**Product:** a battery-powered tracked base vehicle, steered by its two tracks. It carries the buyer's equipment on a flat deck and has no arm.

**Who needs it and why**
- Integrators who build patrol, spraying, fire-fighting and research robots.
- They want a sealed, driving base, so that they only develop the payload.

**Performance**
- Payload: 80 kg, centred on the deck.
- Speed: 9 km/h on level ground.
- Slope: climb 35° laden in short efforts, and hold there with the power off.
- Step: 150 mm.
- Running time: 4 hours on a charge at a mean draw of 720 W.
- Rough ground must not shake the payload at every stone.

**Size and mass**
- Length up to 1,100 mm. Width up to 700 mm, for site gates.
- Deck no higher than 350 mm. Clear loading area at least 500 x 300 mm.
- Ground clearance at least 50 mm, laden and standing on level ground.
- Up to 100 kg without payload, so that four people can lift it.

**Environment**
- Outdoors in mud and rain: IP54.
- Wades through 200 mm of still water.

**Interfaces**
- 48 V system.
- Payload outlets: 48 V 10 A, 24 V 5 A and 12 V 5 A.
- Radio control, and a port for a host computer.
- An emergency stop that removes drive power.

**Business**
- 200 a year, built to order.
- Works cost: up to €6,000.
- The maker is a metal fabrication and machining shop. There is no budget for moulds or dies of our own.
- Fitters assemble and service it with hand tools.

The designer's answer:

## What the brief asks of the structure

1. **Mass and slope.** I aim for 80 kg empty, but my groups add up to about 94: hull 31, battery 20, drives 13, tracks 7, wheels 9, suspension 9.5, electrics 4.5. I size for the heavier figure, 174 kg laden. At 35° each track must pull 174 x 9.81 x sin 35° / 2 = 490 N, before rolling drag.

2. **One wheel carrying a side.** On a rock, one wheel may take 174 x 9.81 / 2 = 853 N. If the vehicle turns there with a ground friction of 0.8, 683 N also acts sideways. This case sizes the pivots.

## Getting two drives into a narrow hull

3. **Motors lie lengthwise.** The hull is 424 mm wide inside. A 750 W motor with brake and encoder is 180 mm long, so two in line across the hull leave 64 mm for both reducers. I put each motor along its wall, with a 10:1 right-angle reducer.

4. **Speed and pull.**
   - Ten teeth at 42.2 mm move the belt 0.422 m a turn. At 356 rpm that is 9 km/h.
   - The effective radius is 422 / 2π = 67 mm. The motor's peak gives 6 x 10 x 0.9 = 54 N m, or about 800 N a track against the 490 N needed. The reducer is rated at 60 N m.
   - Rated pull is about 320 N a track. After drag I plan on 18° of slope at that pull; 35° is short duty.
   - The 4 N m spring brake holds 4 x 10 / 0.067 = 597 N, enough for 35° laden.

5. **A bearing close to the sprocket.** A 20 mm C45 shaft runs in a 6004 bearing in an aluminium housing on the wall, 48 mm from the track's middle. One bearing cannot stop the shaft from tilting, so the reducer's hollow shaft, centred 65 mm further in, also takes a side load: 800 x 48 / 65 = 590 N at peak pull, before belt tension. The reducer's bearings are still to be checked for this. At 54 N m the shear in the shaft is 34 MPa, and the pull bends it at the bearing with 800 x 48 = 38 N m, or 49 MPa. Together that is 77 MPa, before the keyways and belt tension, where C45 yields above 300. The axis is 105 mm above ground, so it wades 95 mm under water, or about 100 mm laden. A lip seal with its open side outward, packed with grease, keeps water from the bearing.

6. **Sprocket teeth follow the belt.** I buy a rubber belt, 87 mm wide with aramid cord, because a belt of our own needs a mould. Its lugs tilt as they enter, so the teeth have parallel flanks 8.5 mm apart. Two 9.53 mm aluminium plates carry them. Two 5 mm dowels at 21 mm radius take the torque: 54 / (2 x 0.021) = 1,286 N each, or 65 MPa.

## Keeping the belt on the ground and tight

7. **Sprung arms, not fixed wheels.** With fixed wheels, any stone lifts a whole side. Five trailing arms a side, 120 mm long and 140 mm apart, let each road wheel rise 26 mm. The shock spring gives 27 N/mm with 108 N preload. At the buffer a wheel carries about 415 N, 2.4 times its laden share of 171 N.

8. **The front climbs.** The idler's axis is 185 mm up, so a 150 mm edge meets the belt below it, where the belt can pull itself up. The first arm is a V and carries a lead wheel 36 mm higher than its road wheel.

9. **Arm pivots.** The arm rocks on two PTFE-lined bearings on a 15 mm pin. The sideways case puts about 126 N m on the pin's root, 383 MPa before stress concentration. The 1.5 mm radius there raises it about 1.7 times, to 650 MPa, so the pin is hardened and tempered 42CrMo4, which yields at 750.

10. **Sprung idler on a screw take-up.** Rising arms give belt back, and a rigid idler would let it go slack. A spring pushes the idler's slider up to 10 mm forward, with 310 N falling to 180 N. Behind it a jack screw moves the fork 25 mm in all.

11. **Wheels in pairs.** Two 18 mm discs straddle the belt's lugs. Each has its own sealed double-row bearing, so one screw frees an outer disc. The 24 road and lead discs make 4,800 a year. Moulding would suit that number, but there is no mould budget, so I turn them from acetal bar.

## A hull that wades and carries

12. **Welded steel.** An aluminium hull would be lighter, but the mass limit does not need it, and steel costs less and keeps its strength better beside the welds. The walls are 3.04 mm S355; belly and top are 1.9 mm S235. A 12 mm deep channel boxes in each wall behind the pivots, so every boss is held at two depths. The bosses' threads are blind, so water cannot follow them in.

13. **Deck.** The 610 x 400 mm cover closes on foam over a raised coaming, with ten screws into closed nuts and four ribs underneath. Its top is 287 mm above ground.
   - A loose 80 kg could slide off on a slope, and holes drilled by the integrator would break the seal. So four blind M8 bosses are welded into the cover and ground flush, 388 mm apart lengthwise and 280 mm across.
   - If the brakes drop at 35°, the payload pushes along the deck with 80 x 2 x 597 / 174 = 549 N, which I double for the jolt to 1,100 N. With its centre 300 mm above the deck, and 643 N of its weight still pressing on it, each uphill boss is pulled with (1,100 x 0.3 - 643 x 0.194) / 0.388 / 2 = 264 N. Payloads with a higher centre need their own sum.
   - The outer ribs carry the bosses and end 22 mm short of a cover screw. There the sheet bends alone: 264 x 22 = 5,800 N mm, or 161 MPa over a width of 60 mm, where S235 yields at 235. One M5 screw yields at about 6 kN, so it could take a boss's pull by itself, and ten share the push.
   - The downhill bosses are pressed down harder, with (643 + 2 x 264) / 2 = 586 N each. By the same sum the sheet reaches 357 MPa there, so the doubled jolt may bend it for good, towards the coaming 2 mm below. Without the doubling it is 373 N and 227 MPa, just under yield, and the 60 mm is assumed. So the cover needs thicker sheet before release, which isn't in the model yet: 3.04 mm would give 357 x (1.9 / 3.04)² = 139 MPa. A test with the payload must show that the deck stays tight.

14. **Heat without vents.** A fan opening would spoil the sealing. Gap filler, saddles and aluminium spreaders lead the motors' heat into the belly.

## Power, stop and wiring

15. **Battery.** 48 V x 75 Ah / 720 W = 5.0 h. With 60 Ah it would be 4.0 h and no reserve, yet hilly sites end the charge about a tenth early, which takes 60 / 0.9 = 67 Ah, and cells age. The pack has 13 x 15 = 195 round cells of 5 Ah, 39 more than 60 Ah needs. At 70 g each they add 2.7 kg, so I allow 20 kg instead of 17. The 300 x 260 x 160 mm case has room for about 250 such cells in two layers, so it need not grow. The price is still to be asked. The battery is strapped to the floor, ahead of the middle.

16. **Stop.** Two contacts in series feed the coils of contactor, precharge relay and both brakes. Pressing the button cuts the drive rail and drops the brakes, while the logic stays alive.

17. **Leads.** No cable crosses a moving joint. Thirty push-in ties hold the harness. The charger, 24 V and host sockets have three different threads, so their plugs cannot be exchanged. All four coils meet the main board in one eight-way plug that fits no other socket; with four plugs alike, a brake could open on the wrong command. Each coil is still checked after service.

## Making it at 200 a year

- Hull, arm plates, fork plates, sprocket plates, brackets and trays: laser cut and, where needed, bent. Bends are straight, and the arm plates' holes are finished in a jig.
- Bosses, pins, axles, tubes, discs, hubs and housings: turned. Seats that must line up are cut in one chucking where they can be.
- Tension block and idler slider: milled from bar.
- Springs: coiled. The shock springs' ends are ground, so they are solid at 36 mm, and the full 25 mm stroke still leaves them 38 mm.
- Gaskets and mats: cut from sheet.
- Bought: belts, dampers, bearings, motors, reducers, drivers, battery, converters and panel fittings.

## Assembly and service

1. Weld the hull, bore the drive pads, tap the bosses, test for leaks and coat.
2. Lay in the resistor plate and glue in the heat spreaders. Lower the gearmotors into wet gap filler and screw them to the pads.
3. Take shaft, bearing, seal and housing ready pressed from the machine shop; slide them in from outside. Fit hubs and inner toothed plates.
4. Fit tensioners, pins and complete arms with their inner discs.
5. Slide on each belt with the sprocket drum between its lugs. Add outer toothed plates and outer discs, then tension.
6. Fit drivers, resistors, equipment plate, panel and harness.
7. Strap in the battery, bolt in the main fuse's link last, and close the deck.

To change a belt, let the idler off and remove the outer discs and outer toothed plate. The battery lifts out by two handles.

## Check against the brief

| Target | Verdict |
|---|---|
| Payload 80 kg | Open until the deck cover is thickened and the pivot pins' studs and collars are enlarged; then to be tested |
| 9 km/h | Met by gearing; to be tested laden |
| 35° climb and hold | Met on pull (800 N against 490 N plus drag) and brake (597 N); grip, tipping and the reducer's side load to be tested |
| 150 mm step | To be tested |
| Rough ground | 26 mm of travel at each road wheel; ride to be tested |
| 4 h at 720 W | Met by capacity: 5.0 h, or 4.5 h where the charge is ended early; to be tested |
| Length, width | Met: 1,020 mm over the belt's moulding whiskers with the idler fully forward; 625 mm over the wheel screws |
| Deck height, area | Met: 290 mm over screw heads; 568 x 354 mm clear between them |
| Clearance 50 mm | Met: about 62 mm laden and level |
| Mass 100 kg | Not shown yet: the sum is about 94 kg, or 96 with the thicker cover, but the battery's 20 kg is an allowance that its maker must confirm; to be weighed |
| IP54, wading 200 mm | To be tested; the panel's lower edge is at 226 mm, or about 221 mm laden |
| Outlets, radio, host, stop | Met by the bought parts' ratings, except that the converters' 5 A must still be checked against their derating in the warm hull; function to be tested |
| €6,000 | Not costed; quotes and shop hours must be added up before release. The steel hull, bought belt and turned discs serve it |
| Hand tools | Met for belt, outer discs and battery; missed for pressed bearings and arm tubes, which need a bench press. The machine shop must supply these units ready pressed, also as spares, which costs some stock |

Trade-offs, and points that stay open:
- With all arms at their buffers, clearance falls to about 40 mm.
- In the sealed hull I expect about 40 minutes of full power from cold before the drivers reduce it.
- In reverse the idler sits on its back stop and some belt goes slack. I expect no skipped lugs; this needs a test.
- With a full battery, long descents must be slowed to spare the braking resistors. Ending the charge early for hilly sites costs about a tenth of the running time, which leaves 4.5 h. The tenth is a guess; if it holds, such sites miss 4 h once the cells have lost 11% of their capacity. The buyer must still say how far an aged pack may fall short; otherwise it needs more cells.
- In the sideways case the pivot pins' M12 studs see about 148 N m at the hull. They rely on firmly tightened collars, which a test must confirm. To stay closed, the 21 mm collar (section modulus over area 3.5 mm) needs 148 / 0.0035 = 42 kN of preload, while the stud's 9.55 mm relief yields at 54 kN, less the twist of tightening. That is too close: stud and collar must be enlarged.

design.py (build123d, millimetres) builds the pieces and their assembly, and ends with product, the parts list, where each made piece names the folder of its shop programs. Its other words: bodies: what moves as one, the first standing still; joins: how the copies of a body hold; joints: a tree, each at 0 in the pose drawn; stops: copies that meet at the end of a range; loops: pins that close a linkage; couples: gears, screws, belts and cables; rolls: how it runs on the floor; springs: their two ends; cables: drawn only; order: each copy with the way it comes from, and how far; show: about six seconds of the product at work; along: threaded on before the wire is fixed; carries: the load of its use; yearly: how many are made in a year; spec: the ratings, loads, sizes and flows of such a product; drives: what moves each axis; tools: tool points with their payload. Part 1 of 3:

FILE: design.py
"""Heavy-duty tracked UGV chassis, 48 V, 80 kg payload. The idlers are at the front (-x); the left side is -y."""

import math
from itertools import pairwise

from build123d import *


def step(point, length, angle):
    """The point that lies at that length and angle from another."""
    return (point[0] + length * math.cos(math.radians(angle)), point[1] + length * math.sin(math.radians(angle)))


def shifted(point, by):
    return tuple(a + b for a, b in zip(point, by))


def grid(dx, dy):
    """The four corners of a rectangle about the origin."""
    return [(i * dx / 2, j * dy / 2) for i in (-1, 1) for j in (-1, 1)]


# ---------------------------------------------------------------- sizes
# Stations are (x, z). Across a track, v counts outward from its middle.
sides = {"L": -1, "R": 1}

# Stock sheet and plate
thin_t, skin_t, wall_t, plate_t, jack_t, tooth_t = 1.52, 1.9, 3.04, 4.76, 6.35, 9.53
bend_r, plate_bend_r = 2, 5
clear = {3: 3.4, 4: 4.5, 5: 5.5, 6: 6.6, 8: 9, 10: 10.5}
pitch = {3: 0.5, 4: 0.7, 5: 0.8, 6: 1, 8: 1.25, 10: 1.5, 12: 1.75}
clinch = {3: (4.2, 6.3, 1.5), 4: (5.4, 7.9, 2), 5: (6.4, 8.7, 2), 6: (8.7, 11, 4)}  # self-clinching nuts: shank, body, height
blind = {3: (3.8, 9.6, 5.3), 4: (5.2, 11.2, 7.1), 5: (6, 11.2, 7.1)}  # the closed kind, where water could follow a screw: barrel, length, depth
clinch_shank = 0.9
lead_in, relief_pitches = 0.5, 1.5

# Track
gauge, track_w, belt_t, cord_depth = 533, 87, 12, 5.5
tread_h, tread_foot, tread_top, tread_l = 5, 10, 7, 80
lugs, lug_h, lug_foot, lug_top, lug_w, lug_v = 51, 21, 23, 6, 9, 13
whisker_d, whisker_h, whisker_v = 1.4, 5, 35
seam_w, seam_h = 0.8, 0.4  # the mould's parting line, along the middle of both edges
arch_r, crown_r, dip_r, front_crown, rear_crown = 480, 700, 2000, (-290, 252), (140, 255)

# Hull
hull_half, belly_z, top_z = 215, 67, 273
nose_x, nose_top, nose_low, nose_seam = -455, 232, 190, 212
top_front, top_rear, belly_front = -413, 371, -354
tail_x, tail_top, tail_seam = 454, 213, 175
inner_half, floor_z = hull_half - wall_t, belly_z + skin_t
belly_line = [(nose_x, nose_seam), (nose_x, nose_low), (belly_front, belly_z), (tail_x, belly_z), (tail_x, tail_seam)]
top_line = [(tail_x, tail_seam), (tail_x, tail_top), (top_rear, top_z), (top_front, top_z), (nose_x, nose_top), (nose_x, nose_seam)]
member_w, member_h, member_x = 40, 13, (-215, -61, 123, 235)
member_outer_y, member_inner_y = 147, 42
member_z = floor_z + member_h
stiffener_at, stiffener_l, stiffener_w, stiffener_h = (-5, 182), 734, 96, 12

# Deck
deck_x, cover_l, cover_w, skirt_h = -23.5, 610, 400, 10
coaming_l, coaming_w, coaming_h, coaming_land = 603, 393, 10, 30
coaming_line = [(0, -coaming_w / 2), (coaming_l / 2, -coaming_w / 2), (coaming_l / 2, coaming_w / 2), (0, coaming_w / 2)]
hatch_l, hatch_w, hatch_r = 588, 378, 10
gasket_t, gasket_gap, gasket_margin = 3, 2, 4.5
limiter_d = {4: 7, 5: 8}  # rings in the foam that the screws clamp through
deck_screws = [(x, y) for x in (-194, 0, 194) for y in (-182, 182)] + grid(578, 252)
rib_w, rib_h, rib_l, rib_x = 30, 16, 320, 97
payload_x, payload_y = 194, 140  # the payload's bosses sit in two more ribs, in line with cover screws
payload_holes = grid(2 * payload_x, 2 * payload_y)
deck_boss = dict(m=8, d=20, spigot=14, l=16.8, tap=11, drill=13)
coaming_z = top_z + coaming_h
cover_z = coaming_z + gasket_gap + skin_t

# Control panel on the rear slope: X across the hull, Y up the slope
slope = math.degrees(math.atan2(top_z - tail_top, tail_x - top_rear))
panel_down, panel_l, panel_w, panel_r = 44, 200, 72, 5
window_l, window_w = 170, 44
panel_screws = grid(184, 58) + [(0, -29), (0, 29)]
stop_at, power_at, antenna_at, xt60_at, outlet_12_at = (68, 4), (-72, 10), (21, -12), (-52, -5), (-73, -12)
charge_at, host_at, outlet_24_at = (38, 6), (0, 8), (-20, -10)
charge_m, host_m, outlet_24_m = 20, 12, 16  # three sizes, so that no plug fits another's socket
socket_rim, socket_nose, outlet_cap_t = 1.5, 6, 1  # flange and cap wall; the thread that takes plug or cap; the XT60's cover
xt60_body, xt60_span, xt60_w, xt60_flange = (8.2, 16), 25, 11, 3  # XT60E panel socket
ring_t, ring_gap = 1, 0.8  # the flat seal under each fitting, free and squeezed
behind = {"stop": 26, "power": 22, "socket": 16, "antenna": 12, "xt60": 8.5}  # how far each fitting reaches in

# Suspension
wheel_d, idler_d, roller_d, disc_t, disc_v = 76, 114, 78, 18, 19.5
arm_l, arm_angle, arm_travel, arm_pitch, first_pivot_x = 120, 54, 18, 140, -344
arm_eye_r, hub_eye_r, arm_back, arm_belly, arm_knee, arm_taper = 13.5, 14.5, 11, 20, 4, 92
slot_at, slot_l, slot_w = (32, -8), 25, 7
bolt_at, lead_at = (63, -3), (43.5, -44)  # along and across the arm
plate_v = 12.5
wheel_z = tread_h + belt_t + wheel_d / 2
pivot_z = wheel_z + arm_l * math.sin(math.radians(arm_angle))
pivots = [(first_pivot_x + k * arm_pitch, pivot_z) for k in range(5)]


def on_arm(pivot, at, lift=0):
    """The station of a point of the arm, when that is lifted by so many degrees."""
    return step(step(pivot, at[0], lift - arm_angle), at[1], 90 + lift - arm_angle)


wheels = [on_arm(p, (arm_l, 0)) for p in pivots] + [on_arm(pivots[0], lead_at)]  # five road wheels, then the lead wheel
bolts = [on_arm(p, bolt_at) for p in pivots]
shock_l, shock_angle = [118] * 4 + [125], [46] * 4 + [43]
posts = [step(b, length, angle) for b, length, angle in zip(bolts, shock_l, shock_angle)]
strokes = [length - math.dist(on_arm(p, bolt_at, arm_travel), post) for p, post, length in zip(pivots, posts, shock_l)]
swings = [(Vector(post) - Vector(on_arm(p, bolt_at, arm_travel))).get_angle(Vector(1, 0)) - arm_travel - angle for p, post, angle in zip(pivots, posts, shock_angle)]  # of each shock on its arm
idler, rollers, sprocket = (-421, 185), [(-32, 212), (288, 212)], (416, 105)

# Each disc turns on a sealed double-row ball bearing 3001, 12 x 28 x 12 (3.7 kN static), on a fixed axle
journal_d, seat_d, race_w, race_d, shoulder_d = 12, 28, 12, 17.1, 17
press_d = seat_d - 0.22  # its seat in acetal: 0.8% tight, which grips with 14 MPa when new and is not used up below 100 C
slip_d, spacer_bore = 11.98, 12.2  # the axle; the spacers
plate_out, disc_out = plate_v + plate_t, disc_v + disc_t
washer_d, washer_t, washer_play, end_gap, axle_gap = 22, 3, 0.2, 0.3, 0.8
lock_d, lock_t = 16, 0.5  # the captive wave washer of each wheel screw, pressed flat
race_out = disc_out - washer_t
race_in = race_out - race_w
axle_half, axle_flats = race_out - axle_gap, 16  # its middle is a hexagon, which a spanner holds
axle_tap, axle_drill = 16, 20  # M8
disc_clip = dict(d=29.4, t=1.2, groove=1.3, rim=2.7)  # DIN 472 for a 28 mm bore

# Each arm rocks on two flanged plain bearings, ISO 3547, 15 x 17 x 12, in a tube that is pressed into both plates
pivot_d, liner_d, liner_l, flange_d, flange_t, liner_mouth = 15, 17, 12, 23, 1, 1.2
pivot_play, liner_press, thrust_play = 0.04, 0.03, 0.2
tube_seat_d, tube_press, tube_waist, tube_collar_l = 21, 0.04, 20, 1.5
tube_half = plate_out + 0.5  # the flanges seat on the tube's turned ends, clear of the thickest plate and its coat, so the tube alone sets the 0.4 of float
pivot_out = tube_half + flange_t + thrust_play

# Bosses in the wall: thread, collar and its height, spigot and its length, depth tapped and drilled
boss = dict(m=12, d=26, h=8, spigot=18, inside=17, tap=17, drill=20)
wall_v = hull_half - gauge / 2
eye_d, low_eye_d, eye_w, pin_play = 8, 10, 10, 0.06
eye_half, post_half = eye_w / 2 + 0.1, eye_w / 2 + 0.7  # the lower eye locates the shock; the upper one floats on its post
bush_d, bush_neck, bush_bore = 13, low_eye_d - pin_play, 6.1

# Pins that screw into the bosses, measured from the boss's face: stud, collar with flats, neck, journal, tapped end
pin_edge, boss_v = 0.4, wall_v + boss["h"]
pin_stud, pin_collar_d, pin_flats = 16, 21, 18
pivot_pin = dict(flats_l=12, neck=pin_collar_d, shoulder=-pivot_out - boss_v, journal=pivot_d - pivot_play, length=pivot_out - boss_v, m=8, tap=axle_tap, drill=axle_drill,
                 blend=1.5)  # a radius at the journal's root: 550 MPa there, of 750, turning with the whole side on one wheel
roller_axle = dict(flats_l=5, neck=shoulder_d, shoulder=-race_out - boss_v, journal=slip_d, length=race_out - end_gap - boss_v, m=8, tap=axle_tap, drill=axle_drill)
shock_post = dict(flats_l=4, neck=11, shoulder=-post_half - boss_v, journal=eye_d - pin_play, length=post_half - boss_v, m=5, tap=13, drill=16,
                  root=14, root_l=8, blend=1.5)

# Coil-over shocks, measured from the lower eye
damper_d, damper_foot, rod_d, piston_d = 20, 13, 8, 14
collar_d, collar_t, cap_d, buffer_l, buffer_d = 36, 6, 35, 9, 19
dimple_d, dimple_at = 3, 13  # in each cheek of the upper eye, below its bore
gland_l, gland_seam = 4, 0.5  # the cap that shuts the damper's tube
spring_d, spring_wire, spring_coils, spring_l, spring_free = 34, 4.5, 6, 63, 67  # its ends are closed and ground, so that the buffer, and not the coils, ends the stroke
spring_pilot_d, spring_pilot_l = spring_d - 2 * spring_wire - 0.6, 2  # on collar and cap
spring_seat = [32] * 4 + [36]
buffer_at = [seat + spring_l - buffer_l for seat in spring_seat]

# Tensioner, measured from the idler's axis
fork_screws, fork_at = grid(21, 30), (104.5, 5)
block_l, block_h = 35, 44
take_up, let_off = 10, 15
bracket_low, bracket_top = 168, 229
block_at = shifted(idler, fork_at)
jack_nut_t, jack_l, jack_play, jack_gap, jack_arm = 5, 65, 0.1, 3, 12
nut_room_d, nut_room_l = 20, 8  # the jack nuts enter the block when it is let off
jack_x = block_at[0] + block_l / 2 + let_off + jack_gap  # front face of the jack plate
slide_v = -plate_out - plate_t  # a packer keeps the bracket clear of the track's lugs
bracket_x, bracket_out = block_at[0] + (let_off - take_up) / 2, slide_v - wall_v
bracket_l, bracket_slot = 2 * (jack_x - bracket_x), 2 * fork_screws[-1][0] + take_up + let_off
bracket_line = [(0, bracket_top - block_at[1]), (-bracket_out, bracket_top - block_at[1]), (-bracket_out, bracket_low - block_at[1])]

# Between the idler's discs its axle sits in a slider, whose runners lie in slots of the fork plates; a spring between the plates pushes it forward
idler_travel, fork_nose_r, slider_play = 10, 18, 0.3
runner_h, runner_tail = 18, 25
slider_front, slider_tail, slider_low, slider_top = -10, 29, -14, 18
idler_seat_d, idler_press, idler_seat_half = 13, 0.04, plate_out - 0.5
recoil_d, recoil_wire, recoil_coils, recoil_free = 21, 3, 11, 90  # 12.9 N/mm: 310 N on the back stop, 180 N on the front one; 660 MPa
pocket_d, pocket_l = recoil_d + 0.5, 4
recoil_at = shifted(idler, (slider_tail - pocket_l, fork_at[1]))
recoil_l = block_at[0] - block_l / 2 + pocket_l - recoil_at[0]

# Sprocket
teeth, drum_d, drum_w, tip_r, root_r, tooth_phase = 10, 124, 15, 61.5, 39.5, 8.6
tip_w, gap_r = 8.5, 11.5  # the flanks of a tooth are parallel, not tapered, which gives the tilted lugs room to roll in and out of the gaps
hub_d, hub_flange_d, hub_flange_t, hub_hole, cap_t = 30, 52, 8, 30.2, 4
hub_pcd, hub_screws, hub_phase = 38, 6, 44
drum_play = 0.2  # each side, and in its bore
dowel_d, dowel_l, dowel_r, dowel_press, dowel_slip = 5, 40, 21, 4.98, 5.1
tooth_out = drum_w / 2 + tooth_t
nose_gap, shaft_gap = 1.5, 2  # hub and shaft end short of the cap, which so clamps even the thinnest plates (0.8 under in all)
hub_l = hub_flange_t + 2 * tooth_out - nose_gap


def hub_holes(start=0):
    return [step((0, 0), hub_pcd / 2, start + 360 / hub_screws * k) for k in range(hub_screws)]


def dowel_holes(start=0):
    return [step((0, 0), dowel_r, start + angle) for angle in (90, 270)]


# Drive: the motor gives its 750 W from 3000 rpm (2.4 N m, 320 N on the track, 7.6 km/h) to its top speed (2.0 N m, 270 N, 9 km/h)
# Its peak is 800 N; 35 degrees with the payload (527 N) and turning on the spot (410 N) are short duty
ratio, motor_watts, motor_peak_nm, motor_rpm, efficiency = 10, 750, 6, 3560, 0.9
motor_nm = motor_watts / (motor_rpm * math.pi / 30)
shaft_d, shaft_slip_d, shaft_collar_d, shaft_collar_l, shaft_inner_l, shaft_tap, shaft_drill = 20, 19.98, 25, 6, 96, 14, 18
key_w, key_depth, keyway_r, drive_key_l, hub_key_l = 6, 3.5, 12.8, 50, 32  # DIN 6885 for a 20 mm shaft
main_d, main_w, main_race_d = 42, 12, 27  # ball bearing 6004, sealed (2RS) and greased for life
main_clip = dict(d=44.5, t=1.75, groove=1.85, rim=3.8)  # DIN 472 for a 42 mm bore
seal_d, seal_w, sleeve_d, sleeve_l = 37, 7, 25, 17
main_seat_d, main_bore, seal_over = shaft_d + 0.01, main_d - 0.01, 0.2  # m5, K7, and the oversize of the seal's rubber case
main_v = -tooth_out - hub_flange_t - sleeve_l - main_w  # the bearing's inner face
shaft_outer_l = tooth_out - main_v - shaft_gap
drive_key_z, hub_key_z = -45, main_w + sleeve_l + 20
housing_d, housing_t, housing_spigot_d, housing_spigot_l, housing_boss_d, housing_l, housing_lip_d = 76, 8, 47.96, 8, 52, 20, 28
joint_t, joint_gap, bonded_seal = 0.8, 0.7, (6.7, 11, 1)  # the flange's gasket, free and squeezed; the washers under its screws
housing_v = wall_v + joint_gap
housing_seat, housing_groove = main_v + main_w - housing_v, main_v - housing_v
housing_screws = [step((0, 0), 32, 45 + 90 * k) for k in range(4)]
reducer_screws = [(-44, -12), (-44, 12)]  # the reducer's own two, beside the housing
pad_t, pad_w, pad_front, pad_r, pilot_play = tooth_t, 64, 52, 8, 0.2
pad_bore, wall_bore, gear_pilot_l = 48, 49, 3.5  # the pad's bore centres housing and reducer; 1.8 mm stay between their spigots
gear_half, gear_face, gear_w, gear_offset, gear_reach = 40, 49, 68, 20, 76
gear_v = wall_v - wall_t - pad_t - gear_face
motor_w, motor_pilot, motor_shaft_d, motor_l, brake_l, encoder_l = 80, 70, 19, 115, 40, 25  # 80 mm servo flange
motor_screws = [step((0, 0), 45, 45 + 90 * k) for k in range(4)]
motor_gland_z, motor_gland_h = (-40, -135, -168), 10  # where the flying leads leave: phases, brake, encoder
motor_at = (sprocket[0] - gear_reach, sprocket[1] + gear_offset)

# Each gearmotor's heat goes into the belly: through gap filler, a saddle and a spreader plate, and straight from the reducer's underside
# That is 0.7 K/W to the air: 40 K at the mean draw, and about 40 minutes at full power before the thermistor makes the driver derate
saddle_x, saddle_l, saddle_w, saddle_h = 306.5, 95, 50, 11
spreader_front, spreader_step, spreader_rear, spreader_in, spreader_tongue, spreader_out = 258, 361, 446, 2, 98, 205
saddle_z = floor_z + wall_t
gap_pad_t = motor_at[1] - motor_w / 2 - saddle_z - saddle_h  # the filler sets in place, so it takes up the millimetre by which the welded belly strays
reducer_pad = (52, 2 * gear_half, sprocket[1] - gear_w / 2 - floor_z)

# Battery
battery_x, battery_l, battery_w, battery_h = (member_x[0] + member_x[1]) / 2, 300, 260, 160
handle_x, handle_l, handle_w, handle_h, handle_t, grip_w, grip_depth = 120, 130, 20, 30, 7, 46, 14
tray_w, tray_lip, strap_w, strap_half = 324, 25, 30, 160
mat_w, mat_t, mat_squeeze = 25, 6, 2
tray_windows, tray_window_w = [(-121, 36), (0, 104), (121, 36)], 230  # place and length
tray_half = battery_l / 2 + 3 + skin_t
tray_line = [(-tray_half, tray_lip), (-tray_half, 0), (tray_half, 0), (tray_half, tray_lip)]
tray_holes = grid(member_x[1] - member_x[0], 2 * member_outer_y)
strap_h, strap_leg = mat_t - mat_squeeze + battery_h, battery_w / 2 + 1
strap_line = [(-strap_half, 0), (-strap_leg, 0), (-strap_leg, strap_h), (strap_leg, strap_h), (strap_leg, 0), (strap_half, 0)]
battery_z = member_z + skin_t + mat_t - mat_squeeze
battery_posts, battery_post_z = {"+": -110, "-": 0, "charge": 110}, 146  # across its rear face, and their height

# Drivers and braking resistors lie on the belly, which takes their heat: the resistors through a plate that spreads it (1.3 K/W each). The right ones are turned round
resistor_x, resistor_plate_l, resistor_plate_w = (member_x[2] + member_x[3]) / 2, 66, 300
driver_at, resistor_at = [(60, -80), (60, 80)], [(resistor_x, -57), (resistor_x, 57)]
driver_ears, resistor_ears, resistor_z = grid(60, 144), [(0, -48), (0, 48)], floor_z + wall_t
driver_studs, resistor_studs = ([shifted(at, e) for at in places for e in ears] for places, ears in ((driver_at, driver_ears), (resistor_at, resistor_ears)))
floor_studs = driver_studs + resistor_studs
weld_stud_l, weld_flange_d, weld_flange_t = 12, 5.5, 0.8  # ISO 13918 PT, M4, set through a template
ear_hole_d = 7  # it passes over a stud's flange and weld splash, 0.5 out of place

# Equipment plate: all terminals and plugs lie under the hatch, and only potted units with flying leads behind it. Its raised lip holds the leads to battery and drivers
pillar_l, shelf_front, shelf_step, shelf_rear, shelf_wide, shelf_half = 90, 104, 146, 335, 160, 140
lip_front, lip_web, lip_rise, shelf_bend_r = 70, 95, 43, 4
shelf_line = [(lip_front, lip_rise - wall_t), (lip_web, lip_rise - wall_t), (lip_web, -wall_t), (shelf_step, -wall_t)]
pillars = [(member_x[2], s * member_outer_y) for s in (-1, 1)] + [(member_x[3], s * member_inner_y) for s in (-1, 1)]
shelf_z, ear_t = member_z + pillar_l + wall_t, 3
fuse_at, relay_at, contactor_at, precharge_at = (122, -92), (163, -92), (216, -92), (283, -44)
branch_at, bus_at, fuse_box_at, guard_at = (134, 0), (174, 0), (208, 0), (117, 97)
converter_at, logic_at, receiver_at = [(287, 8), (287, -96)], (297, 104), (256, 108)
cross_ears, small_ears, end_ears = [(0, -36), (0, 36)], [(0, -28), (0, 28)], [(-28, 0), (28, 0)]
shelf_screws = (
    [shifted(at, e) for at in (fuse_at, relay_at, contactor_at, branch_at, bus_at, fuse_box_at, *converter_at) for e in cross_ears]
    + [shifted(at, e) for at in (guard_at, logic_at) for e in small_ears]
    + [shifted(precharge_at, e) for e in end_ears]
)
board_at, board_l, board_w, board_t, board_r, standoff_d, standoff_l = (185, 96), 110, 84, 1.6, 3, 4.2, 10
board_holes, board_hole_d = [(x, y) for x in (-50.5, 0, 50.5) for y in (-37.5, 37.5)], 3.2
board_z, plug_h = shelf_z - wall_t + standoff_l, 7
board_plugs = {  # middle of each socket on the main board, which is fitted with its supply end aft
    "24 V": (-49, 20), "stop": (-49, -20), "receiver": (34, -36), "CAN": (49, 26), "host": (30, 36),
    "brake L": (-25, 36), "coil": (-20, 36), "precharge": (-15, 36), "brake R": (-10, 36),  # four pairs in one plug
}

# Cable ties on stand-offs, pushed into holes of the stiffeners and the equipment plate: no lead runs free for more than 150 mm
tie_hole_d, tie_barb, tie_foot_d, tie_w, tie_t, low_tie, tall_tie = 6.3, 0.45, 9, 5, 1.2, 16, 45
tie_kinds = {"Wall tie": (9.5, low_tie, thin_t), "Battery tie": (9.5, low_tie, wall_t), "Lead tie": (7, low_tie, wall_t), "Tall tie": (7, tall_tie, wall_t)}  # loop, its height, the sheet
wall_ties = {(250, 205): 0, (160, 205): 0, (100, 160): 90}  # station and slope of the motor's phases
lip_x, aisle_x, rear_x, feed_y, bus_y = 81, 247, 327, {"+": 23, "-": 44}, board_at[1] - board_plugs["CAN"][1]
battery_ties = [(lip_x, battery_posts[pole]) for pole in feed_y]
lip_ties = [(lip_x, s * y) for s in (-1, 1) for y in feed_y.values()] + [(lip_x, bus_y), (lip_x, battery_posts["charge"])]
encoder_ties, aisle_ties, antenna_tie = [(112, s * (gauge / 2 + gear_v)) for s in (-1, 1)], [(aisle_x, y) for y in (20, -60, -130)], (rear_x, 54)
tall_ties = {  # on the way to the panel
    "12 V": [(rear_x, converter_at[1][1])], "switch": [(205, -46), (rear_x, -62)], "48 V": [(rear_x, -40)], "24 V": [(rear_x, converter_at[0][1])],
    "host": [(aisle_x, 60), (rear_x, 24)], "charge": [(aisle_x, 72), (rear_x, 40)], "stop": [(rear_x, 68)],
}
tall_tie_places = [at for run in tall_ties.values() for at in run]


# ---------------------------------------------------------------- sketches that several pieces use
def midline(corners, t):
    """The middle of a sheet that lies to the left of a line through the corners."""
    normals = [Vector(a[1] - b[1], b[0] - a[0]).normalized() for a, b in pairwise(corners)]
    mitres = [(a + b) / (1 + a.dot(b)) for a, b in zip([normals[0], *normals], [*normals, normals[-1]])]
    return [Vector(c) + m * t / 2 for c, m in zip(corners, mitres)]


def folded(corners, t, r=bend_r, plane=Plane.XZ):
    """The section of a bent sheet."""
    with BuildSketch(plane) as section:
        with BuildLine():
            FilletPolyline(*midline(corners, t), radius=r + t / 2)
        trace(line_width=t)
    return section.sketch


def channel_line(width, height):
    """A channel with its back on z = 0 and its legs down."""
    return [(width / 2, -height), (width / 2, 0), (-width / 2, 0), (-width / 2, -height)]


def turned(*points):
    """The half section (radius, z) of a round piece."""
    with BuildSketch(Plane.XZ) as section:
        with BuildLine():
            Polyline(*points, close=True)
        make_face()
    return section.sketch


def ring_section(bore, outside, length, edge=0.3):
    a, b = bore / 2, outside / 2
    if not edge:
        return turned((a, 0), (b, 0), (b, length), (a, length))
    return turned((a + edge, 0), (b - edge, 0), (b, edge), (b, length - edge), (b - edge, length), (a + edge, length), (a, length - edge), (a, edge))


def tapped_end(m, z, tap, drill, way=-1):
    """Half section of a blind tapped hole from the face at z, from its mouth to the axis."""
    core = round(m - pitch[m], 1) / 2
    return [(m / 2, z), (m / 2, z + way * tap), (core, z + way * tap), (core, z + way * drill), (0, z + way * (drill + 0.6 * core))]


def stud_end(m, length):
    """Half section of a threaded stud below z = 0, with its chamfer and relief."""
    root, relief = m / 2 - 0.7 * pitch[m], relief_pitches * pitch[m]
    return [(0, -length), (root, -length), (m / 2, 0.7 * pitch[m] - length), (m / 2, -relief), (root, -relief), (root, 0)]


on_floor, from_top = (Align.CENTER, Align.CENTER, Align.MIN), (Align.CENTER, Align.CENTER, Align.MAX)
panel_x, panel_z = step((top_rear, top_z), panel_down, -slope)
slope_plane = Plane((panel_x, 0, panel_z), x_dir=(0, 1, 0), z_dir=(math.sin(math.radians(slope)), 0, math.cos(math.radians(slope))))


# ---------------------------------------------------------------- hull
def make_side_wall():
    with BuildPart() as wall:
        with BuildSketch() as outline:
            Polygon(*belly_line[1:-1], *top_line[1:-1], align=None)
            fillet(outline.vertices(), bend_r + skin_t)
            with Locations(*pivots, *rollers, *posts):
                Circle((boss["spigot"] + pilot_play) / 2, mode=Mode.SUBTRACT)
            with Locations(sprocket):
                Circle(wall_bore / 2, mode=Mode.SUBTRACT)
                with Locations(*housing_screws, *reducer_screws):
                    Circle(clear[6] / 2, mode=Mode.SUBTRACT)
        extrude(amount=wall_t / 2, both=True)
    return wall.part


def make_stiffener(s):
    """Boxes the wall in behind the bosses, holds their inner ends, and takes the ties of the motor's phases."""
    with BuildPart() as stiffener:
        extrude(folded(channel_line(stiffener_w, stiffener_h), thin_t, plane=Plane.YZ), stiffener_l / 2, both=True)
        for stations, diameter in ((pivots + rollers + posts, boss["spigot"] + pilot_play), (wall_ties, tie_hole_d)):
            with Locations(*[(x - stiffener_at[0], s * (z - stiffener_at[1])) for x, z in stations]):
                Hole(diameter / 2)
    return stiffener.part


def make_left_stiffener():
    return make_stiffener(sides["L"])


def make_right_stiffener():
    return make_stiffener(sides["R"])


def make_belly():
    with BuildPart() as belly:
        extrude(folded(belly_line, skin_t), inner_half, both=True)
    return belly.part


def make_top():
    with BuildPart() as top:
        extrude(folded(top_line, skin_t), inner_half, both=True)
        with BuildSketch(Plane.XY.offset(top_z)):
            with Locations((deck_x, 0)):
                RectangleRounded(hatch_l, hatch_w, hatch_r)
        extrude(amount=-skin_t, mode=Mode.SUBTRACT)
        with BuildSketch(slope_plane):
            RectangleRounded(window_l, window_w, panel_r)
            with Locations(*panel_screws):
                Circle(clinch[4][0] / 2)
        extrude(amount=-skin_t, mode=Mode.SUBTRACT)
    return top.part


def make_cross_member():
    with BuildPart() as member:
        extrude(folded(channel_line(member_w, member_h), thin_t), inner_half, both=True)
        with Locations(*[(0, s * y) for s in (-1, 1) for y in (member_outer_y, member_inner_y)]):
            Hole(clinch[6][0] / 2)
    return member.part


def make_coaming_wall():
    """Half of the upstand round the hatch; the two halves are welded end to end."""
    with BuildPart() as wall:
        extrude(folded(coaming_line, skin_t, plane=Plane.XY), (coaming_h - skin_t) / 2, both=True)
    return wall.part


def make_coaming():
    """The land for the gasket."""
    with BuildPart() as land:
        with BuildSketch():
            RectangleRounded(coaming_l, coaming_w, bend_r + skin_t)
            RectangleRounded(coaming_l - 2 * coaming_land, coaming_w - 2 * coaming_land, hatch_r, mode=Mode.SUBTRACT)
            with Locations(*deck_screws):
                Circle(clinch[5][0] / 2, mode=Mode.SUBTRACT)
        extrude(amount=-skin_t)
    return land.part


def make_deck_cover():
    corner = bend_r + skin_t
    with BuildPart() as cover:
        extrude(folded(channel_line(cover_l, skirt_h), skin_t), cover_w / 2 - corner, both=True)
        extrude(folded(channel_line(cover_w, skirt_h), skin_t, plane=Plane.YZ), cover_l / 2 - corner, both=True)
        with Locations(*deck_screws):
            Hole(clear[5] / 2)
        with Locations(*payload_holes):
            Hole((deck_boss["spigot"] + pilot_play) / 2)
    return cover.part


def make_deck_rib():
    with BuildPart() as rib:
        extrude(folded(channel_line(rib_w, rib_h), skin_t), rib_l / 2, both=True)
    return rib.part


def make_payload_rib():
    """A deck rib whose back takes two payload bosses."""
    with BuildPart() as rib:
        extrude(folded(channel_line(rib_w, rib_h), skin_t), rib_l / 2, both=True)
        with Locations((0, -payload_y), (0, payload_y)):
            Hole((deck_boss["spigot"] + pilot_play) / 2)
    return rib.part


def make_payload_boss():
    """Welded flush into the cover, with its collar under the rib; tapped blind, so that the deck stays tight."""
    r, spigot, neck, end = deck_boss["d"] / 2, deck_boss["spigot"] / 2, -2 * skin_t, -deck_boss["l"]
    with BuildPart() as part:
        revolve(turned((0, end), (r - lead_in, end), (r, end + lead_in), (r, neck), (spigot, neck), (spigot, -1), (spigot - 1, 0),
                       *tapped_end(deck_boss["m"], 0, deck_boss["tap"], deck_boss["drill"])), Axis.Z)
    return part.part


def make_deck_gasket():
    with BuildPart() as gasket:
        with BuildSketch():
            RectangleRounded(coaming_l - 2 * gasket_margin, coaming_w - 2 * gasket_margin, panel_r)
            RectangleRounded(coaming_l - 2 * coaming_land, coaming_w - 2 * coaming_land, hatch_r, mode=Mode.SUBTRACT)
            with Locations(*deck_screws):
                Circle(limiter_d[5] / 2, mode=Mode.SUBTRACT)
        extrude(amount=gasket_t)
    return gasket.part


def make_panel_gasket():
    with BuildPart() as gasket:
        with BuildSketch():
            RectangleRounded(panel_l, panel_w, panel_r)
            RectangleRounded(window_l, window_w, panel_r, mode=Mode.SUBTRACT)
            with Locations(*panel_screws):
                Circle(limiter_d[4] / 2, mode=Mode.SUBTRACT)
        extrude(amount=gasket_t)
    return gasket.part


xt60_screws = [shifted(xt60_at, (0, s * xt60_span / 2)) for s in (-1, 1)]
panel_fittings = [(stop_at, 16), (power_at, 16), (charge_at, charge_m), (host_at, host_m), (outlet_24_at, outlet_24_m), (outlet_12_at, 12), (antenna_at, 6)]


def make_panel():
    with BuildPart() as panel:
        with BuildSketch():
            RectangleRounded(panel_l, panel_w, panel_r)
            with Locations(*panel_screws):
                Circle(clear[4] / 2, mode=Mode.SUBTRACT)
            for at, thread in panel_fittings:
                with Locations(at):
                    Circle((thread + pilot_play) / 2, mode=Mode.SUBTRACT)
            with Locations(xt60_at):
                RectangleRounded(xt60_body[0] + 0.4, xt60_body[1] + 0.4, 0.5, mode=Mode.SUBTRACT)
            with Locations(*xt60_screws):
                Circle(clinch[3][0] / 2, mode=Mode.SUBTRACT)
        extrude(amount=-thin_t)
    return panel.part


def make_boss():
    """Welded into the wall and tapped blind, so that the hull stays tight."""
    r, spigot, h, inside = boss["d"] / 2, boss["spigot"] / 2, boss["h"], boss["inside"]
    with BuildPart() as part:
        revolve(turned((0, -inside), (spigot - 1, -inside), (spigot, 1 - inside), (spigot, 0), (r, 0), (r, h - lead_in), (r - lead_in, h),
                       *tapped_end(boss["m"], h, boss["tap"], boss["drill"])), Axis.Z)
    return part.part


def pad_outline():
    """The face on which the reducer is mounted."""
    with BuildSketch() as face:
        with Locations(((pad_w / 2 - pad_front) / 2, 0)):
            RectangleRounded(pad_w / 2 + pad_front, pad_w, pad_r)
    return face.sketch


def make_drive_pad():
    with BuildPart() as pad:
        extrude(pad_outline(), pad_t)
        Hole(pad_bore / 2)
        with Locations(*housing_screws, *reducer_screws):
            Hole(clear[6] / 2)
    return pad.part


# ---------------------------------------------------------------- suspension
def arm_outline():
    with BuildSketch() as arm:
        heel = step((0, 0), arm_eye_r, 180 + arm_angle)
        Polygon(heel, (arm_knee, -arm_belly), (arm_taper, -arm_belly), step((arm_l, 0), hub_eye_r, -79), (arm_l, arm_back), (0, arm_back), align=None)
        Circle(arm_eye_r)
        with Locations((arm_l, 0)):
            Circle(hub_eye_r)
    return arm.sketch


def make_arm_plate():
    with BuildPart() as plate:
        with BuildSketch():
            add(arm_outline())
            with Locations(slot_at):
                SlotOverall(slot_l, slot_w, mode=Mode.SUBTRACT)
        extrude(amount=plate_t / 2, both=True)
        Hole(tube_seat_d / 2)
        with Locations((arm_l, 0)):
            Hole(journal_d / 2)
        with Locations(bolt_at):
            Hole(bush_bore / 2)
    return plate.part


def make_lead_plate():
    """The first arm's plate, with a second leg for the lead wheel."""
    with BuildPart() as plate:
        with BuildSketch():
            add(arm_outline())
            SlotCenterPoint((lead_at[0] / 2, lead_at[1] / 2), lead_at, 2 * arm_eye_r)
            Polygon((0, 0), lead_at, (bolt_at[0], -arm_belly), align=None)
        extrude(amount=plate_t / 2, both=True)
        Hole(tube_seat_d / 2)
        with Locations((arm_l, 0), lead_at):
            Hole(journal_d / 2)
        with Locations(bolt_at):
            Hole(bush_bore / 2)
    return plate.part


def pin_neck(size):
    """Half section of a pin from its collar to its shoulder."""
    r, neck, collar_l = pin_collar_d / 2, size["neck"] / 2, size["flats_l"]
    if "root" in size:
        return [(r, collar_l), (size["root"] / 2, collar_l), (size["root"] / 2, collar_l + size["root_l"]), (neck, size["shoulder"])]
    return [(r, collar_l), (neck, collar_l)] * (neck < r) + [(neck, size["shoulder"])]


def make_pin(size):
    r, journal, length = pin_collar_d / 2, size["journal"] / 2, size["length"]
    with BuildPart() as pin:
        with BuildSketch(Plane.XZ) as section:
            Polygon(*stud_end(boss["m"], pin_stud), (r, 0), *pin_neck(size), (journal, size["shoulder"]), (journal, length - pin_edge), (journal - pin_edge, length),
                    *tapped_end(size["m"], length, size["tap"], size["drill"]), align=None)
            if "blend" in size:
                corner = (size["root"] / 2, size["flats_l"], 0) if "root" in size else (journal, size["shoulder"], 0)
                fillet(section.vertices().sort_by_distance(corner)[0], size["blend"])
        revolve(axis=Axis.Z)
        with GridLocations(1, pin_flats + r, 1, 2):
            Box(2 * r, r, size["flats_l"], align=on_floor, mode=Mode.SUBTRACT)
    return pin.part


def make_pivot_pin():
    return make_pin(pivot_pin)


def make_roller_axle():
    return make_pin(roller_axle)


def make_shock_post():
    return make_pin(shock_post)


def make_spacer(length):
    with BuildPart() as spacer:
        revolve(ring_section(spacer_bore, shoulder_d, length), Axis.Z)
    return spacer.part


def make_axle_spacer():
    return make_spacer(race_in - plate_out)


def make_roller_spacer():
    return make_spacer(2 * race_in)


def make_pivot_spacer():
    """The tube that ties an arm's two plates together and holds both its plain bearings in line."""
    bore, seat, collar, waist = liner_d / 2, (tube_seat_d + tube_press) / 2, flange_d / 2, tube_waist / 2
    half = [(waist, plate_v - tube_collar_l), (collar, plate_v - tube_collar_l), (collar, plate_v), (seat, plate_v), (seat, tube_half - lead_in), (seat - lead_in, tube_half),
            (bore + lead_in, tube_half), (bore, tube_half - lead_in)]
    with BuildPart() as tube:
        revolve(turned(*half, *[(x, -z) for x, z in reversed(half)]), Axis.Z)
    return tube.part


def make_pivot_bearing():
    """Its flange lies on z = 0."""
    bore, r, end = pivot_d / 2, (liner_d + liner_press) / 2, flange_t - liner_l
    with BuildPart() as liner:
        revolve(turned((bore, end), (r - 0.4, end), (r, end + 0.6), (r, 0), (flange_d / 2, 0), (flange_d / 2, flange_t), (bore + liner_mouth, flange_t), (bore, flange_t - liner_mouth)), Axis.Z)
    return liner.part


def make_eye_bush():
    """Two of these meet in the shock's lower eye and space the arm's plates."""
    bore, neck, r, shoulder = bush_bore / 2, bush_neck / 2, bush_d / 2, eye_half
    with BuildPart() as bush:
        revolve(turned((bore, 0), (neck - 0.3, 0), (neck, 0.3), (neck, shoulder), (r, shoulder), (r, plate_v), (bore, plate_v)), Axis.Z)
    return bush.part


def axle_section(*middle):
    """Half section of an axle that is tapped at both ends; middle: what lies between its journals."""
    journal = slip_d / 2
    half = [*middle, (journal, axle_half - lead_in), (journal - lead_in, axle_half), *tapped_end(8, axle_half, axle_tap, axle_drill)]
    return turned(*half, *[(x, -z) for x, z in reversed(half)])


def make_wheel_axle():
    """It stands still: each end screw clamps washer, inner ring, spacer and plate against the hexagon."""
    with BuildPart() as axle:
        revolve(axle_section(), Axis.Z)
        extrude(hexagon(axle_flats), plate_v, both=True)
    return axle.part


def make_disc(diameter):
    """The bearing lies between a lip and a circlip; the washer lies flush in the lip."""
    r, seat, lip, groove = diameter / 2, press_d / 2, washer_d / 2 + washer_play, disc_clip["d"] / 2
    near, far = race_in - disc_v, race_out - disc_v
    with BuildPart() as disc:
        revolve(turned((seat + lead_in, 0), (r - 1, 0), (r, 1), (r, disc_t - 1), (r - 1, disc_t), (lip, disc_t), (lip, far), (seat, far), (seat, near), (groove, near),
                       (groove, near - disc_clip["groove"]), (seat, near - disc_clip["groove"]), (seat, lead_in)), Axis.Z)
    return disc.part


def make_wheel_disc():
    return make_disc(wheel_d)


def make_idler_disc():
    return make_disc(idler_d)


def make_roller():
    return make_disc(roller_d)


def make_coil(diameter, wire, length):
    with BuildPart() as coil:
        Cylinder(diameter / 2, length, align=on_floor)
        Hole(diameter / 2 - wire)
    return coil.part


def make_spring():
    return make_coil(spring_d, spring_wire, spring_l)


def damper_top(k):
    """Where the damper's tube ends: one stroke short of the buffer."""
    return buffer_at[k] - strokes[k]


def make_damper(k):
    top = damper_top(k)
    with BuildPart() as damper:
        revolve(turned((0, damper_foot - 4), (damper_d / 2 - 3, damper_foot - 4), (damper_d / 2, damper_foot), (damper_d / 2, top - 1), (damper_d / 2 - 1, top),
                       (rod_d / 2 + 0.03, top), (rod_d / 2 + 0.03, top - 5), (piston_d / 2 + 0.03, top - 5), (piston_d / 2 + 0.03, spring_seat[k] - 5), (0, spring_seat[k] - 5)), Axis.Z)
        revolve(Pos(0, 0, top - gland_l) * ring_section(damper_d - gland_seam, damper_d + gland_seam, gland_seam, 0), Axis.Z, mode=Mode.SUBTRACT)
        with BuildSketch(Plane.YZ):
            SlotCenterPoint((0, 3), (0, 6), 16)
            Circle(low_eye_d / 2, mode=Mode.SUBTRACT)
        extrude(amount=eye_w / 2, both=True)
    return damper.part


def make_damper_rod(k):
    """Piston, rod, spring cap and upper eye; the long shock has a conical cap and a slim eye."""
    seat, piston, eye = spring_seat[k] + spring_l, damper_top(k) - 5, shock_l[k]
    slim, pilot = k == len(pivots) - 1, spring_pilot_d / 2
    cap = [(spring_d / 2 + 0.5, seat), (spring_d / 2 + 0.5, seat + 2), (5, seat + 9), (0, seat + 9)] if slim else [(cap_d / 2, seat), (cap_d / 2, seat + 3), (cap_d / 2 - 1, seat + 4), (0, seat + 4)]
    with BuildPart() as rod:
        revolve(turned((0, piston - 8), (piston_d / 2, piston - 8), (piston_d / 2, piston), (rod_d / 2, piston), (rod_d / 2, seat - spring_pilot_l), (pilot, seat - spring_pilot_l), (pilot, seat), *cap), Axis.Z)
        with BuildSketch(Plane.YZ):
            with Locations((0, eye)):
                Circle(8.5)
                Rectangle(11 if slim else 17, eye - seat - 1, align=(Align.CENTER, Align.MAX))
                Circle(eye_d / 2, mode=Mode.SUBTRACT)
        extrude(amount=eye_w / 2, both=True)
        if not slim:
            with BuildSketch(Plane.YZ.offset(eye_w / 2), Plane.YZ.offset(1 - eye_w / 2)):
                with Locations((0, eye - dimple_at)):
                    Circle(dimple_d / 2)
            extrude(amount=-1, mode=Mode.SUBTRACT)
    return rod.part


def make_buffer():
    with BuildPart() as buffer:
        revolve(turned((rod_d / 2, 0), (buffer_d / 2 - 2, 0), (buffer_d / 2, buffer_l - 2), (rod_d / 2, buffer_l - 2)), Axis.Z)
    return buffer.part


def make_preload_collar():
    with BuildPart() as collar:
        revolve(ring_section(damper_d, collar_d, collar_t, 0.6), Axis.Z)
        revolve(Pos(0, 0, collar_t / 2) * ring_section(damper_d, spring_pilot_d, collar_t / 2 + spring_pilot_l, 0), Axis.Z)
        with PolarLocations(collar_d / 2, 12):
            Box(5, 3, collar_t - 2, align=on_floor, mode=Mode.SUBTRACT)
    return collar.part


def make_wheel_race():
    r = race_d / 2
    with BuildPart() as race:
        revolve(ring_section(journal_d, race_d, race_w, 0), Axis.Z)
        revolve(turned((r - 0.5, 2), (race_d, 2), (race_d, race_w - 2), (r - 0.5, race_w - 2)), Axis.Z, mode=Mode.SUBTRACT)
    return race.part


def make_wheel_bearing():
    """Outer ring with its two seals and both rows of balls."""
    seal, lip, r, w = race_d / 2 + 0.05, 12, seat_d / 2, race_w / 2
    half = [(seal - 0.5, w - 2.03), (seal, w - 2.03), (seal, w - 0.4), (lip, w - 0.4), (lip, w), (r - 0.3, w), (r, w - 0.3)]
    with BuildPart() as ring:
        revolve(turned(*[(x, w + z) for x, z in half], *[(x, w - z) for x, z in reversed(half)]), Axis.Z)
    return ring.part


def make_circlip(size):
    """It lies below z = 0, against the bearing."""
    with BuildPart() as clip:
        with BuildSketch():
            Circle(size["d"] / 2)
            Circle(size["d"] / 2 - size["rim"], mode=Mode.SUBTRACT)
            Rectangle(size["d"], size["d"] / 5, align=(Align.MIN, Align.CENTER), mode=Mode.SUBTRACT)
        extrude(amount=-size["t"])
    return clip.part


# ---------------------------------------------------------------- tensioner
def runner_outline(reach=0, play=0):
    """A runner of the slider; with a reach, the slot that lets it move so far forward."""
    front = -runner_h / 2 - reach
    with BuildSketch() as runner:
        with Locations(((front + runner_tail) / 2, 0)):
            SlotOverall(runner_tail - front, runner_h + play)
    return runner.sketch


def make_fork_plate():
    """The ends of its slot are the idler's two stops."""
    (x, y), nose = fork_at, (-idler_travel, 0)
    with BuildPart() as plate:
        with BuildSketch():
            Polygon(step(nose, fork_nose_r, -90), (x - block_l / 2, y - block_h / 2), (x + block_l / 2, y - block_h / 2), (x + block_l / 2, y + block_h / 2),
                    (x - block_l / 2, y + block_h / 2), step(nose, fork_nose_r, 95), align=None)
            with Locations(nose):
                Circle(fork_nose_r)
            add(runner_outline(idler_travel, slider_play), mode=Mode.SUBTRACT)
        extrude(amount=plate_t / 2, both=True)
        with Locations(fork_at):
            with Locations(*fork_screws):
                Hole(clear[6] / 2)
    return plate.part


def make_idler_slider():
    """Its core lies between the fork plates; the idler's spacers are clamped against its runners."""
    with BuildPart() as slider:
        with BuildSketch():
            with Locations((slider_front, slider_low)):
                Rectangle(slider_tail - slider_front, slider_top - slider_low, align=(Align.MIN, Align.MIN))
        extrude(amount=plate_v - slider_play, both=True)
        extrude(runner_outline(), plate_out, both=True)
        Hole(idler_seat_d / 2)
        with Locations(Plane.YZ.offset(slider_tail) * Pos(fork_at[1], 0)):
            Cylinder(pocket_d / 2, pocket_l, align=from_top, mode=Mode.SUBTRACT)
    return slider.part

def make_idler_axle():
    """Its middle is pressed into the slider."""
    with BuildPart() as axle:
        revolve(axle_section(((idler_seat_d + idler_press) / 2, idler_seat_half - 1), (slip_d / 2, idler_seat_half)), Axis.Z)
    return axle.part


def make_idler_spring():
    return make_coil(recoil_d, recoil_wire, recoil_l)


def make_tension_block():
    with BuildPart() as block:
        Box(block_l, block_h, 2 * plate_v)
        with Locations(*fork_screws):
            Hole(clear[6] / 2)
        with Locations(Plane.YZ):
            Hole(10 / 2)  # tapped M10 for the jack screw
        with Locations(Plane.YZ.offset(block_l / 2)):
            Cylinder(nut_room_d / 2, nut_room_l, align=from_top, mode=Mode.SUBTRACT)
            with Locations((0, 0, -nut_room_l)):
                Cone(0, nut_room_d / 2, 0.3 * nut_room_d, align=from_top, mode=Mode.SUBTRACT)
        with Locations(Plane.YZ.offset(-block_l / 2)):
            Cylinder(pocket_d / 2, pocket_l, align=on_floor, mode=Mode.SUBTRACT)
    return block.part


def make_clamp_plate(t, hole_d):
    with BuildPart() as plate:
        with BuildSketch():
            RectangleRounded(block_l, block_h, 3)
        extrude(amount=t)
        with Locations(*fork_screws):
            Hole(hole_d / 2)
    return plate.part


def make_packer():
    return make_clamp_plate(plate_t, clear[6])


def make_nut_plate():
    return make_clamp_plate(jack_t, 6)  # tapped M6


def make_slide_bracket():
    """Welded to the wall (y = 0); the fork's four screws slide in its slots, whose ends stop them."""
    with BuildPart() as bracket:
        extrude(folded(bracket_line, plate_t, plate_bend_r, Plane.YZ), bracket_l / 2, both=True)
        with BuildSketch(Plane.XZ.offset(bracket_out)):
            with Locations(*[(0, y) for _, y in fork_screws[:2]]):
                SlotCenterToCenter(bracket_slot, 6.3)
        extrude(amount=-plate_t, mode=Mode.SUBTRACT)
    return bracket.part


def make_jack_plate():
    """Its arm stays well under the track's lugs."""
    (_, high), (_, low), reach = bracket_line[0], bracket_line[-1], -wall_v + 14
    with BuildPart() as plate:
        with BuildSketch() as outline:
            Polygon((0, low), (reach, -jack_arm), (reach, jack_arm), (bracket_out, jack_arm), (bracket_out, high), (0, high), align=None)
            fillet(outline.vertices().filter_by_position(Axis.X, 1, reach), 5)
            with Locations((-wall_v, 0)):
                Circle(clear[10] / 2, mode=Mode.SUBTRACT)
        extrude(amount=jack_t / 2, both=True)
    return plate.part


# ---------------------------------------------------------------- sprocket and drive
def make_sprocket_plate():
    half_gap = 180 / teeth - math.degrees(math.asin(tip_w / 2 / tip_r))
    mouth, middle = step((0, 0), tip_r, half_gap), (root_r + gap_r, 0)
    reach = math.dist(mouth, middle)
    touch = step(middle, gap_r, math.degrees(math.atan2(mouth[1], mouth[0] - middle[0]) + math.acos(gap_r / reach)))
    beyond = tuple(t + 1.5 * (m - t) for t, m in zip(touch, mouth))
    with BuildSketch() as gap:
        with BuildLine():
            Polyline(touch, beyond, (beyond[0], -beyond[1]), (touch[0], -touch[1]))
            ThreePointArc(touch, (root_r, 0), (touch[0], -touch[1]))
        make_face()
    with BuildPart() as plate:
        with BuildSketch():
            Circle(tip_r)
            with PolarLocations(0, teeth, tooth_phase + 180 / teeth):
                add(gap.sketch, mode=Mode.SUBTRACT)
        extrude(amount=tooth_t / 2, both=True)
        Hole(hub_hole / 2)
        with Locations(*hub_holes(hub_phase)):
            Hole(clear[4] / 2)
        with Locations(*dowel_holes(hub_phase)):
            Hole(dowel_slip / 2)
    return plate.part


def make_sprocket_spacer():
    """The six screws clamp the toothed plates through this, metal on metal."""
    with BuildPart() as spacer:
        revolve(ring_section(hub_hole, hub_flange_d, drum_w, lead_in), Axis.Z)
        with Locations(*hub_holes()):
            Hole(clear[4] / 2)
        with Locations(*dowel_holes()):
            Hole(dowel_slip / 2)
    return spacer.part


def make_sprocket_drum():
    """Rides on the spacer, between the two rows of lugs, and carries the belt."""
    with BuildPart() as drum:
        revolve(ring_section(hub_flange_d + drum_play, drum_d, drum_w - 2 * drum_play, 1), Axis.Z)
    return drum.part


def make_sprocket_hub():
    bore, r, flange = shaft_d / 2, hub_d / 2, hub_flange_d / 2
    with BuildPart() as hub:
        revolve(turned((bore + lead_in, 0), (flange - lead_in, 0), (flange, lead_in), (flange, hub_flange_t), (r, hub_flange_t), (r, hub_l - 1), (r - 1, hub_l),
                       (bore, hub_l), (bore, lead_in)), Axis.Z)
        Box(keyway_r, key_w, hub_l, align=(Align.MIN, Align.CENTER, Align.MIN), mode=Mode.SUBTRACT)
        with Locations(*hub_holes()):
            Hole(4 / 2)  # tapped M4
        with Locations(*dowel_holes()):
            Hole(dowel_press / 2)
    return hub.part


def make_sprocket_cap():
    bore, r = clear[6] / 2, hub_flange_d / 2
    with BuildPart() as cap:
        revolve(turned((bore, 0), (r, 0), (r, cap_t - lead_in), (r - lead_in, cap_t), (bore, cap_t)), Axis.Z)
        with Locations(*hub_holes()):
            Hole(clear[4] / 2)
    return cap.part


def make_drive_shaft():
    """Bearing and seal sleeve are pressed against the collar at z = 0; hub and reducer slide on."""
    r, seat, slip, collar, end = shaft_d / 2, main_seat_d / 2, shaft_slip_d / 2, shaft_collar_d / 2, -shaft_collar_l - shaft_inner_l
    with BuildPart() as shaft:
        revolve(turned((0, end + 3.9), (2.25, end), (slip - 1, end), (slip, end + 1), (slip, -shaft_collar_l), (collar, -shaft_collar_l), (collar, 0), (seat, 0),
                       (seat, main_w + sleeve_l - 1), (slip, main_w + sleeve_l), (slip, shaft_outer_l - 1), (slip - 1, shaft_outer_l),
                       *tapped_end(6, shaft_outer_l, shaft_tap, shaft_drill)), Axis.Z)
        with BuildSketch(Plane.YZ.offset(r - key_depth)):
            for z, length in ((drive_key_z, drive_key_l), (hub_key_z, hub_key_l)):
                with Locations((0, z)):
                    SlotOverall(length, key_w, rotation=90)
        extrude(amount=key_w, mode=Mode.SUBTRACT)
    return shaft.part


def make_bearing_housing():
    """Its flange lies on the gasket at z = 0; a circlip holds the bearing against the shoulder."""
    spigot, r, nose, seat, groove = housing_spigot_d / 2, housing_d / 2, housing_boss_d / 2, main_bore / 2, main_clip["d"] / 2
    seal_end, low, groove_end = housing_seat + seal_w + lead_in, -housing_spigot_l, housing_groove - main_clip["groove"]
    with BuildPart() as housing:
        revolve(turned((seat + lead_in, low), (spigot - lead_in, low), (spigot, low + lead_in), (spigot, 0), (r, 0), (r, housing_t - lead_in), (r - lead_in, housing_t),
                       (nose, housing_t), (nose, housing_l - 1), (nose - 1, housing_l), (housing_lip_d / 2, housing_l), (housing_lip_d / 2, seal_end), (seal_d / 2, seal_end),
                       (seal_d / 2, housing_seat + lead_in), (seal_d / 2 + lead_in, housing_seat), (seat, housing_seat), (seat, housing_groove), (groove, housing_groove),
                       (groove, groove_end), (seat, groove_end), (seat, low + lead_in)), Axis.Z)
        with Locations(*housing_screws):
            Hole(clear[6] / 2)
    return housing.part


def make_ring(bore, outside, length, edge=0):
    with BuildPart() as ring:
        revolve(ring_section(bore, outside, length, edge), Axis.Z)
    return ring.part


def make_shaft_seal():
    """Its open side, at z = 0, faces the water and is packed with grease; its back lies toward the bearing"""
    lip, r = sleeve_d / 2 - 0.2, (seal_d + seal_over) / 2
    with BuildPart() as seal:
        revolve(turned((r, 0), (r, seal_w), (lip + 0.7, seal_w), (lip + 1, 4), (lip, 2), (lip + 1.5, 0.5), (lip + 2.5, seal_w - 1.5), (r - 1.5, seal_w - 1.5), (r - 1.5, 0)), Axis.Z)
    return seal.part


def make_housing_gasket():
    """Seals the flange to the wall, round the spigot and round each screw."""
    with BuildPart() as gasket:
        with BuildSketch():
            Circle(housing_d / 2)
            Circle((pad_bore + pilot_play) / 2, mode=Mode.SUBTRACT)
            with Locations(*housing_screws):
                Circle(clear[6] / 2, mode=Mode.SUBTRACT)
        extrude(amount=joint_t)
    return gasket.part


def make_key(length):
    with BuildPart() as key:
        with BuildSketch(Plane.YZ.offset(shaft_d / 2 - key_depth)):
            SlotOverall(length, key_w, rotation=90)
        extrude(amount=key_w)
    return key.part


input_plane = Plane((-gear_reach, gear_offset, 0), x_dir=(0, 0, -1), z_dir=(1, 0, 0))


def make_reducer_case():
    """Alike on both faces; the input lies above the output axis."""
    with BuildPart() as case:
        with BuildSketch():
            with Locations((0, 5)):
                RectangleRounded(gear_w, gear_w + 10, 8)
        extrude(amount=gear_half, both=True)
        extrude(pad_outline(), gear_face, both=True)
        revolve(Pos(0, 0, -gear_face - gear_pilot_l) * ring_section(seal_d, housing_spigot_d, 2 * (gear_face + gear_pilot_l), lead_in), Axis.Z)
        with BuildSketch(input_plane):
            RectangleRounded(motor_w, motor_w, 6)
        extrude(amount=14)
        with Locations(input_plane):
            Cylinder(24, gear_reach - gear_w / 2 + 8, align=on_floor)
            for d, depth in ((motor_pilot, 3.5), (28.1, 38.1), (16, 60)):
                Cylinder(d / 2, depth, align=on_floor, mode=Mode.SUBTRACT)
            with Locations((0, 0, 25)):
                Cylinder(18.05, 10.1, mode=Mode.SUBTRACT)
            with Locations(*motor_screws):
                Cylinder(6 / 2, 14, align=on_floor, mode=Mode.SUBTRACT)
        Hole(30.1 / 2)
        Cylinder(30, 31.2, mode=Mode.SUBTRACT)
        for way in (1, -1):
            with Locations(*[(*at, way * (gear_face - 8)) for at in housing_screws + reducer_screws]):
                Cylinder(6 / 2, 16, mode=Mode.SUBTRACT)
    return case.part


def make_reducer_output():
    with BuildPart() as output:
        Cylinder(30 / 2, 2 * gear_face)
        with Locations((0, 0, -11.5), (0, 0, 11.5)):
            Cylinder(29, 8)
        Hole(shaft_d / 2)
        Box(keyway_r, key_w, 2 * gear_face, align=(Align.MIN, Align.CENTER, Align.CENTER), mode=Mode.SUBTRACT)
    return output.part


def make_reducer_input():
    with BuildPart() as pinion:
        revolve(turned((motor_shaft_d / 2, 4), (14, 4), (14, 20), (18, 20), (18, 30), (14, 30), (14, 38), (7, 38), (7, 59), (0, 59), (0, 36), (motor_shaft_d / 2, 36)), Axis.Z)
        Box(12.3, key_w, 36, align=(Align.MIN, Align.CENTER, Align.MIN), mode=Mode.SUBTRACT)
    return pinion.part


def motor_section(z):
    """The motor's square body, with its corners cut back for the flange screws."""
    with BuildSketch(Plane.XY.offset(z)) as section:
        Rectangle(motor_w, motor_w)
        with Locations(*motor_screws):
            Circle(7, mode=Mode.SUBTRACT)
        Circle(43, mode=Mode.INTERSECT)
    return section.sketch


def make_motor_stator():
    with BuildPart() as stator:
        with BuildSketch():
            RectangleRounded(motor_w, motor_w, 6)
            with Locations(*motor_screws):
                Circle(clear[6] / 2, mode=Mode.SUBTRACT)
        extrude(amount=-8)
        extrude(motor_section(-8), 8 - motor_l)
        Cylinder(motor_pilot / 2 - 0.02, 3, align=on_floor)
        with Locations((0, motor_w / 2, motor_gland_z[0])):
            Box(20, 2 * motor_gland_h, 26)
        Hole(motor_shaft_d / 2 + 0.05)
        with Locations((0, 0, -motor_l / 2)):
            Cylinder(22.5, motor_l - 29.8, mode=Mode.SUBTRACT)
    return stator.part


def make_motor_rotor():
    r, disc = motor_shaft_d / 2, -motor_l - brake_l / 2
    with BuildPart() as rotor:
        revolve(turned((0, 35), (r - 1, 35), (r, 34), (r, -15), (22, -15), (22, 15 - motor_l), (r, 15 - motor_l), (r, disc + 3), (27, disc + 3), (27, disc - 3), (4, disc - 3),
                       (4, -motor_l - brake_l - 15), (0, -motor_l - brake_l - 15)), Axis.Z)
        with BuildSketch(Plane.YZ):
            with Locations((0, 19)):
                SlotOverall(25, key_w, rotation=90)
        extrude(amount=12)
    return rotor.part


def make_motor_brake():
    with BuildPart() as brake:
        extrude(motor_section(-motor_l), -brake_l)
        with Locations((0, motor_w / 2, motor_gland_z[1])):
            Box(12, 2 * motor_gland_h, 14)
        Hole(motor_shaft_d / 2 + 0.5)
        with Locations((0, 0, -motor_l - brake_l / 2)):
            Cylinder(28, 6.4, mode=Mode.SUBTRACT)
    return brake.part


def make_motor_encoder():
    with BuildPart() as encoder:
        with Locations((0, 0, -motor_l - brake_l)):
            Cylinder(36, encoder_l, align=from_top)
            Cylinder(4.5, 16, align=from_top, mode=Mode.SUBTRACT)
        chamfer(encoder.edges().sort_by(Axis.Z)[0], 3)
        with Locations((0, motor_w / 2, motor_gland_z[2])):
            Box(16, 2 * motor_gland_h, 16)
    return encoder.part


def make_slab(length, width, height):
    with BuildPart() as slab:
        Box(length, width, height, align=on_floor)
    return slab.part


def make_motor_saddle():
    return make_slab(saddle_l, saddle_w, saddle_h)


def make_heat_spreader():
    """It lies under the saddle, and its tongue beside the reducer; turned over, it serves the other side."""
    with BuildPart() as spreader:
        with BuildSketch() as outline:
            Polygon((spreader_front, spreader_in), (spreader_rear, spreader_in), (spreader_rear, spreader_tongue), (spreader_step, spreader_tongue),
                    (spreader_step, spreader_out), (spreader_front, spreader_out), align=None)
            fillet(outline.vertices(), 6)
        extrude(amount=wall_t / 2, both=True)
    return spreader.part


def make_resistor_plate():
    with BuildPart() as plate:
        with BuildSketch():
            RectangleRounded(resistor_plate_l, resistor_plate_w, 6)
            with Locations(*[(0, y) for _, y in resistor_studs]):
                Circle((ear_hole_d + 1) / 2, mode=Mode.SUBTRACT)
        extrude(amount=wall_t)
    return plate.part
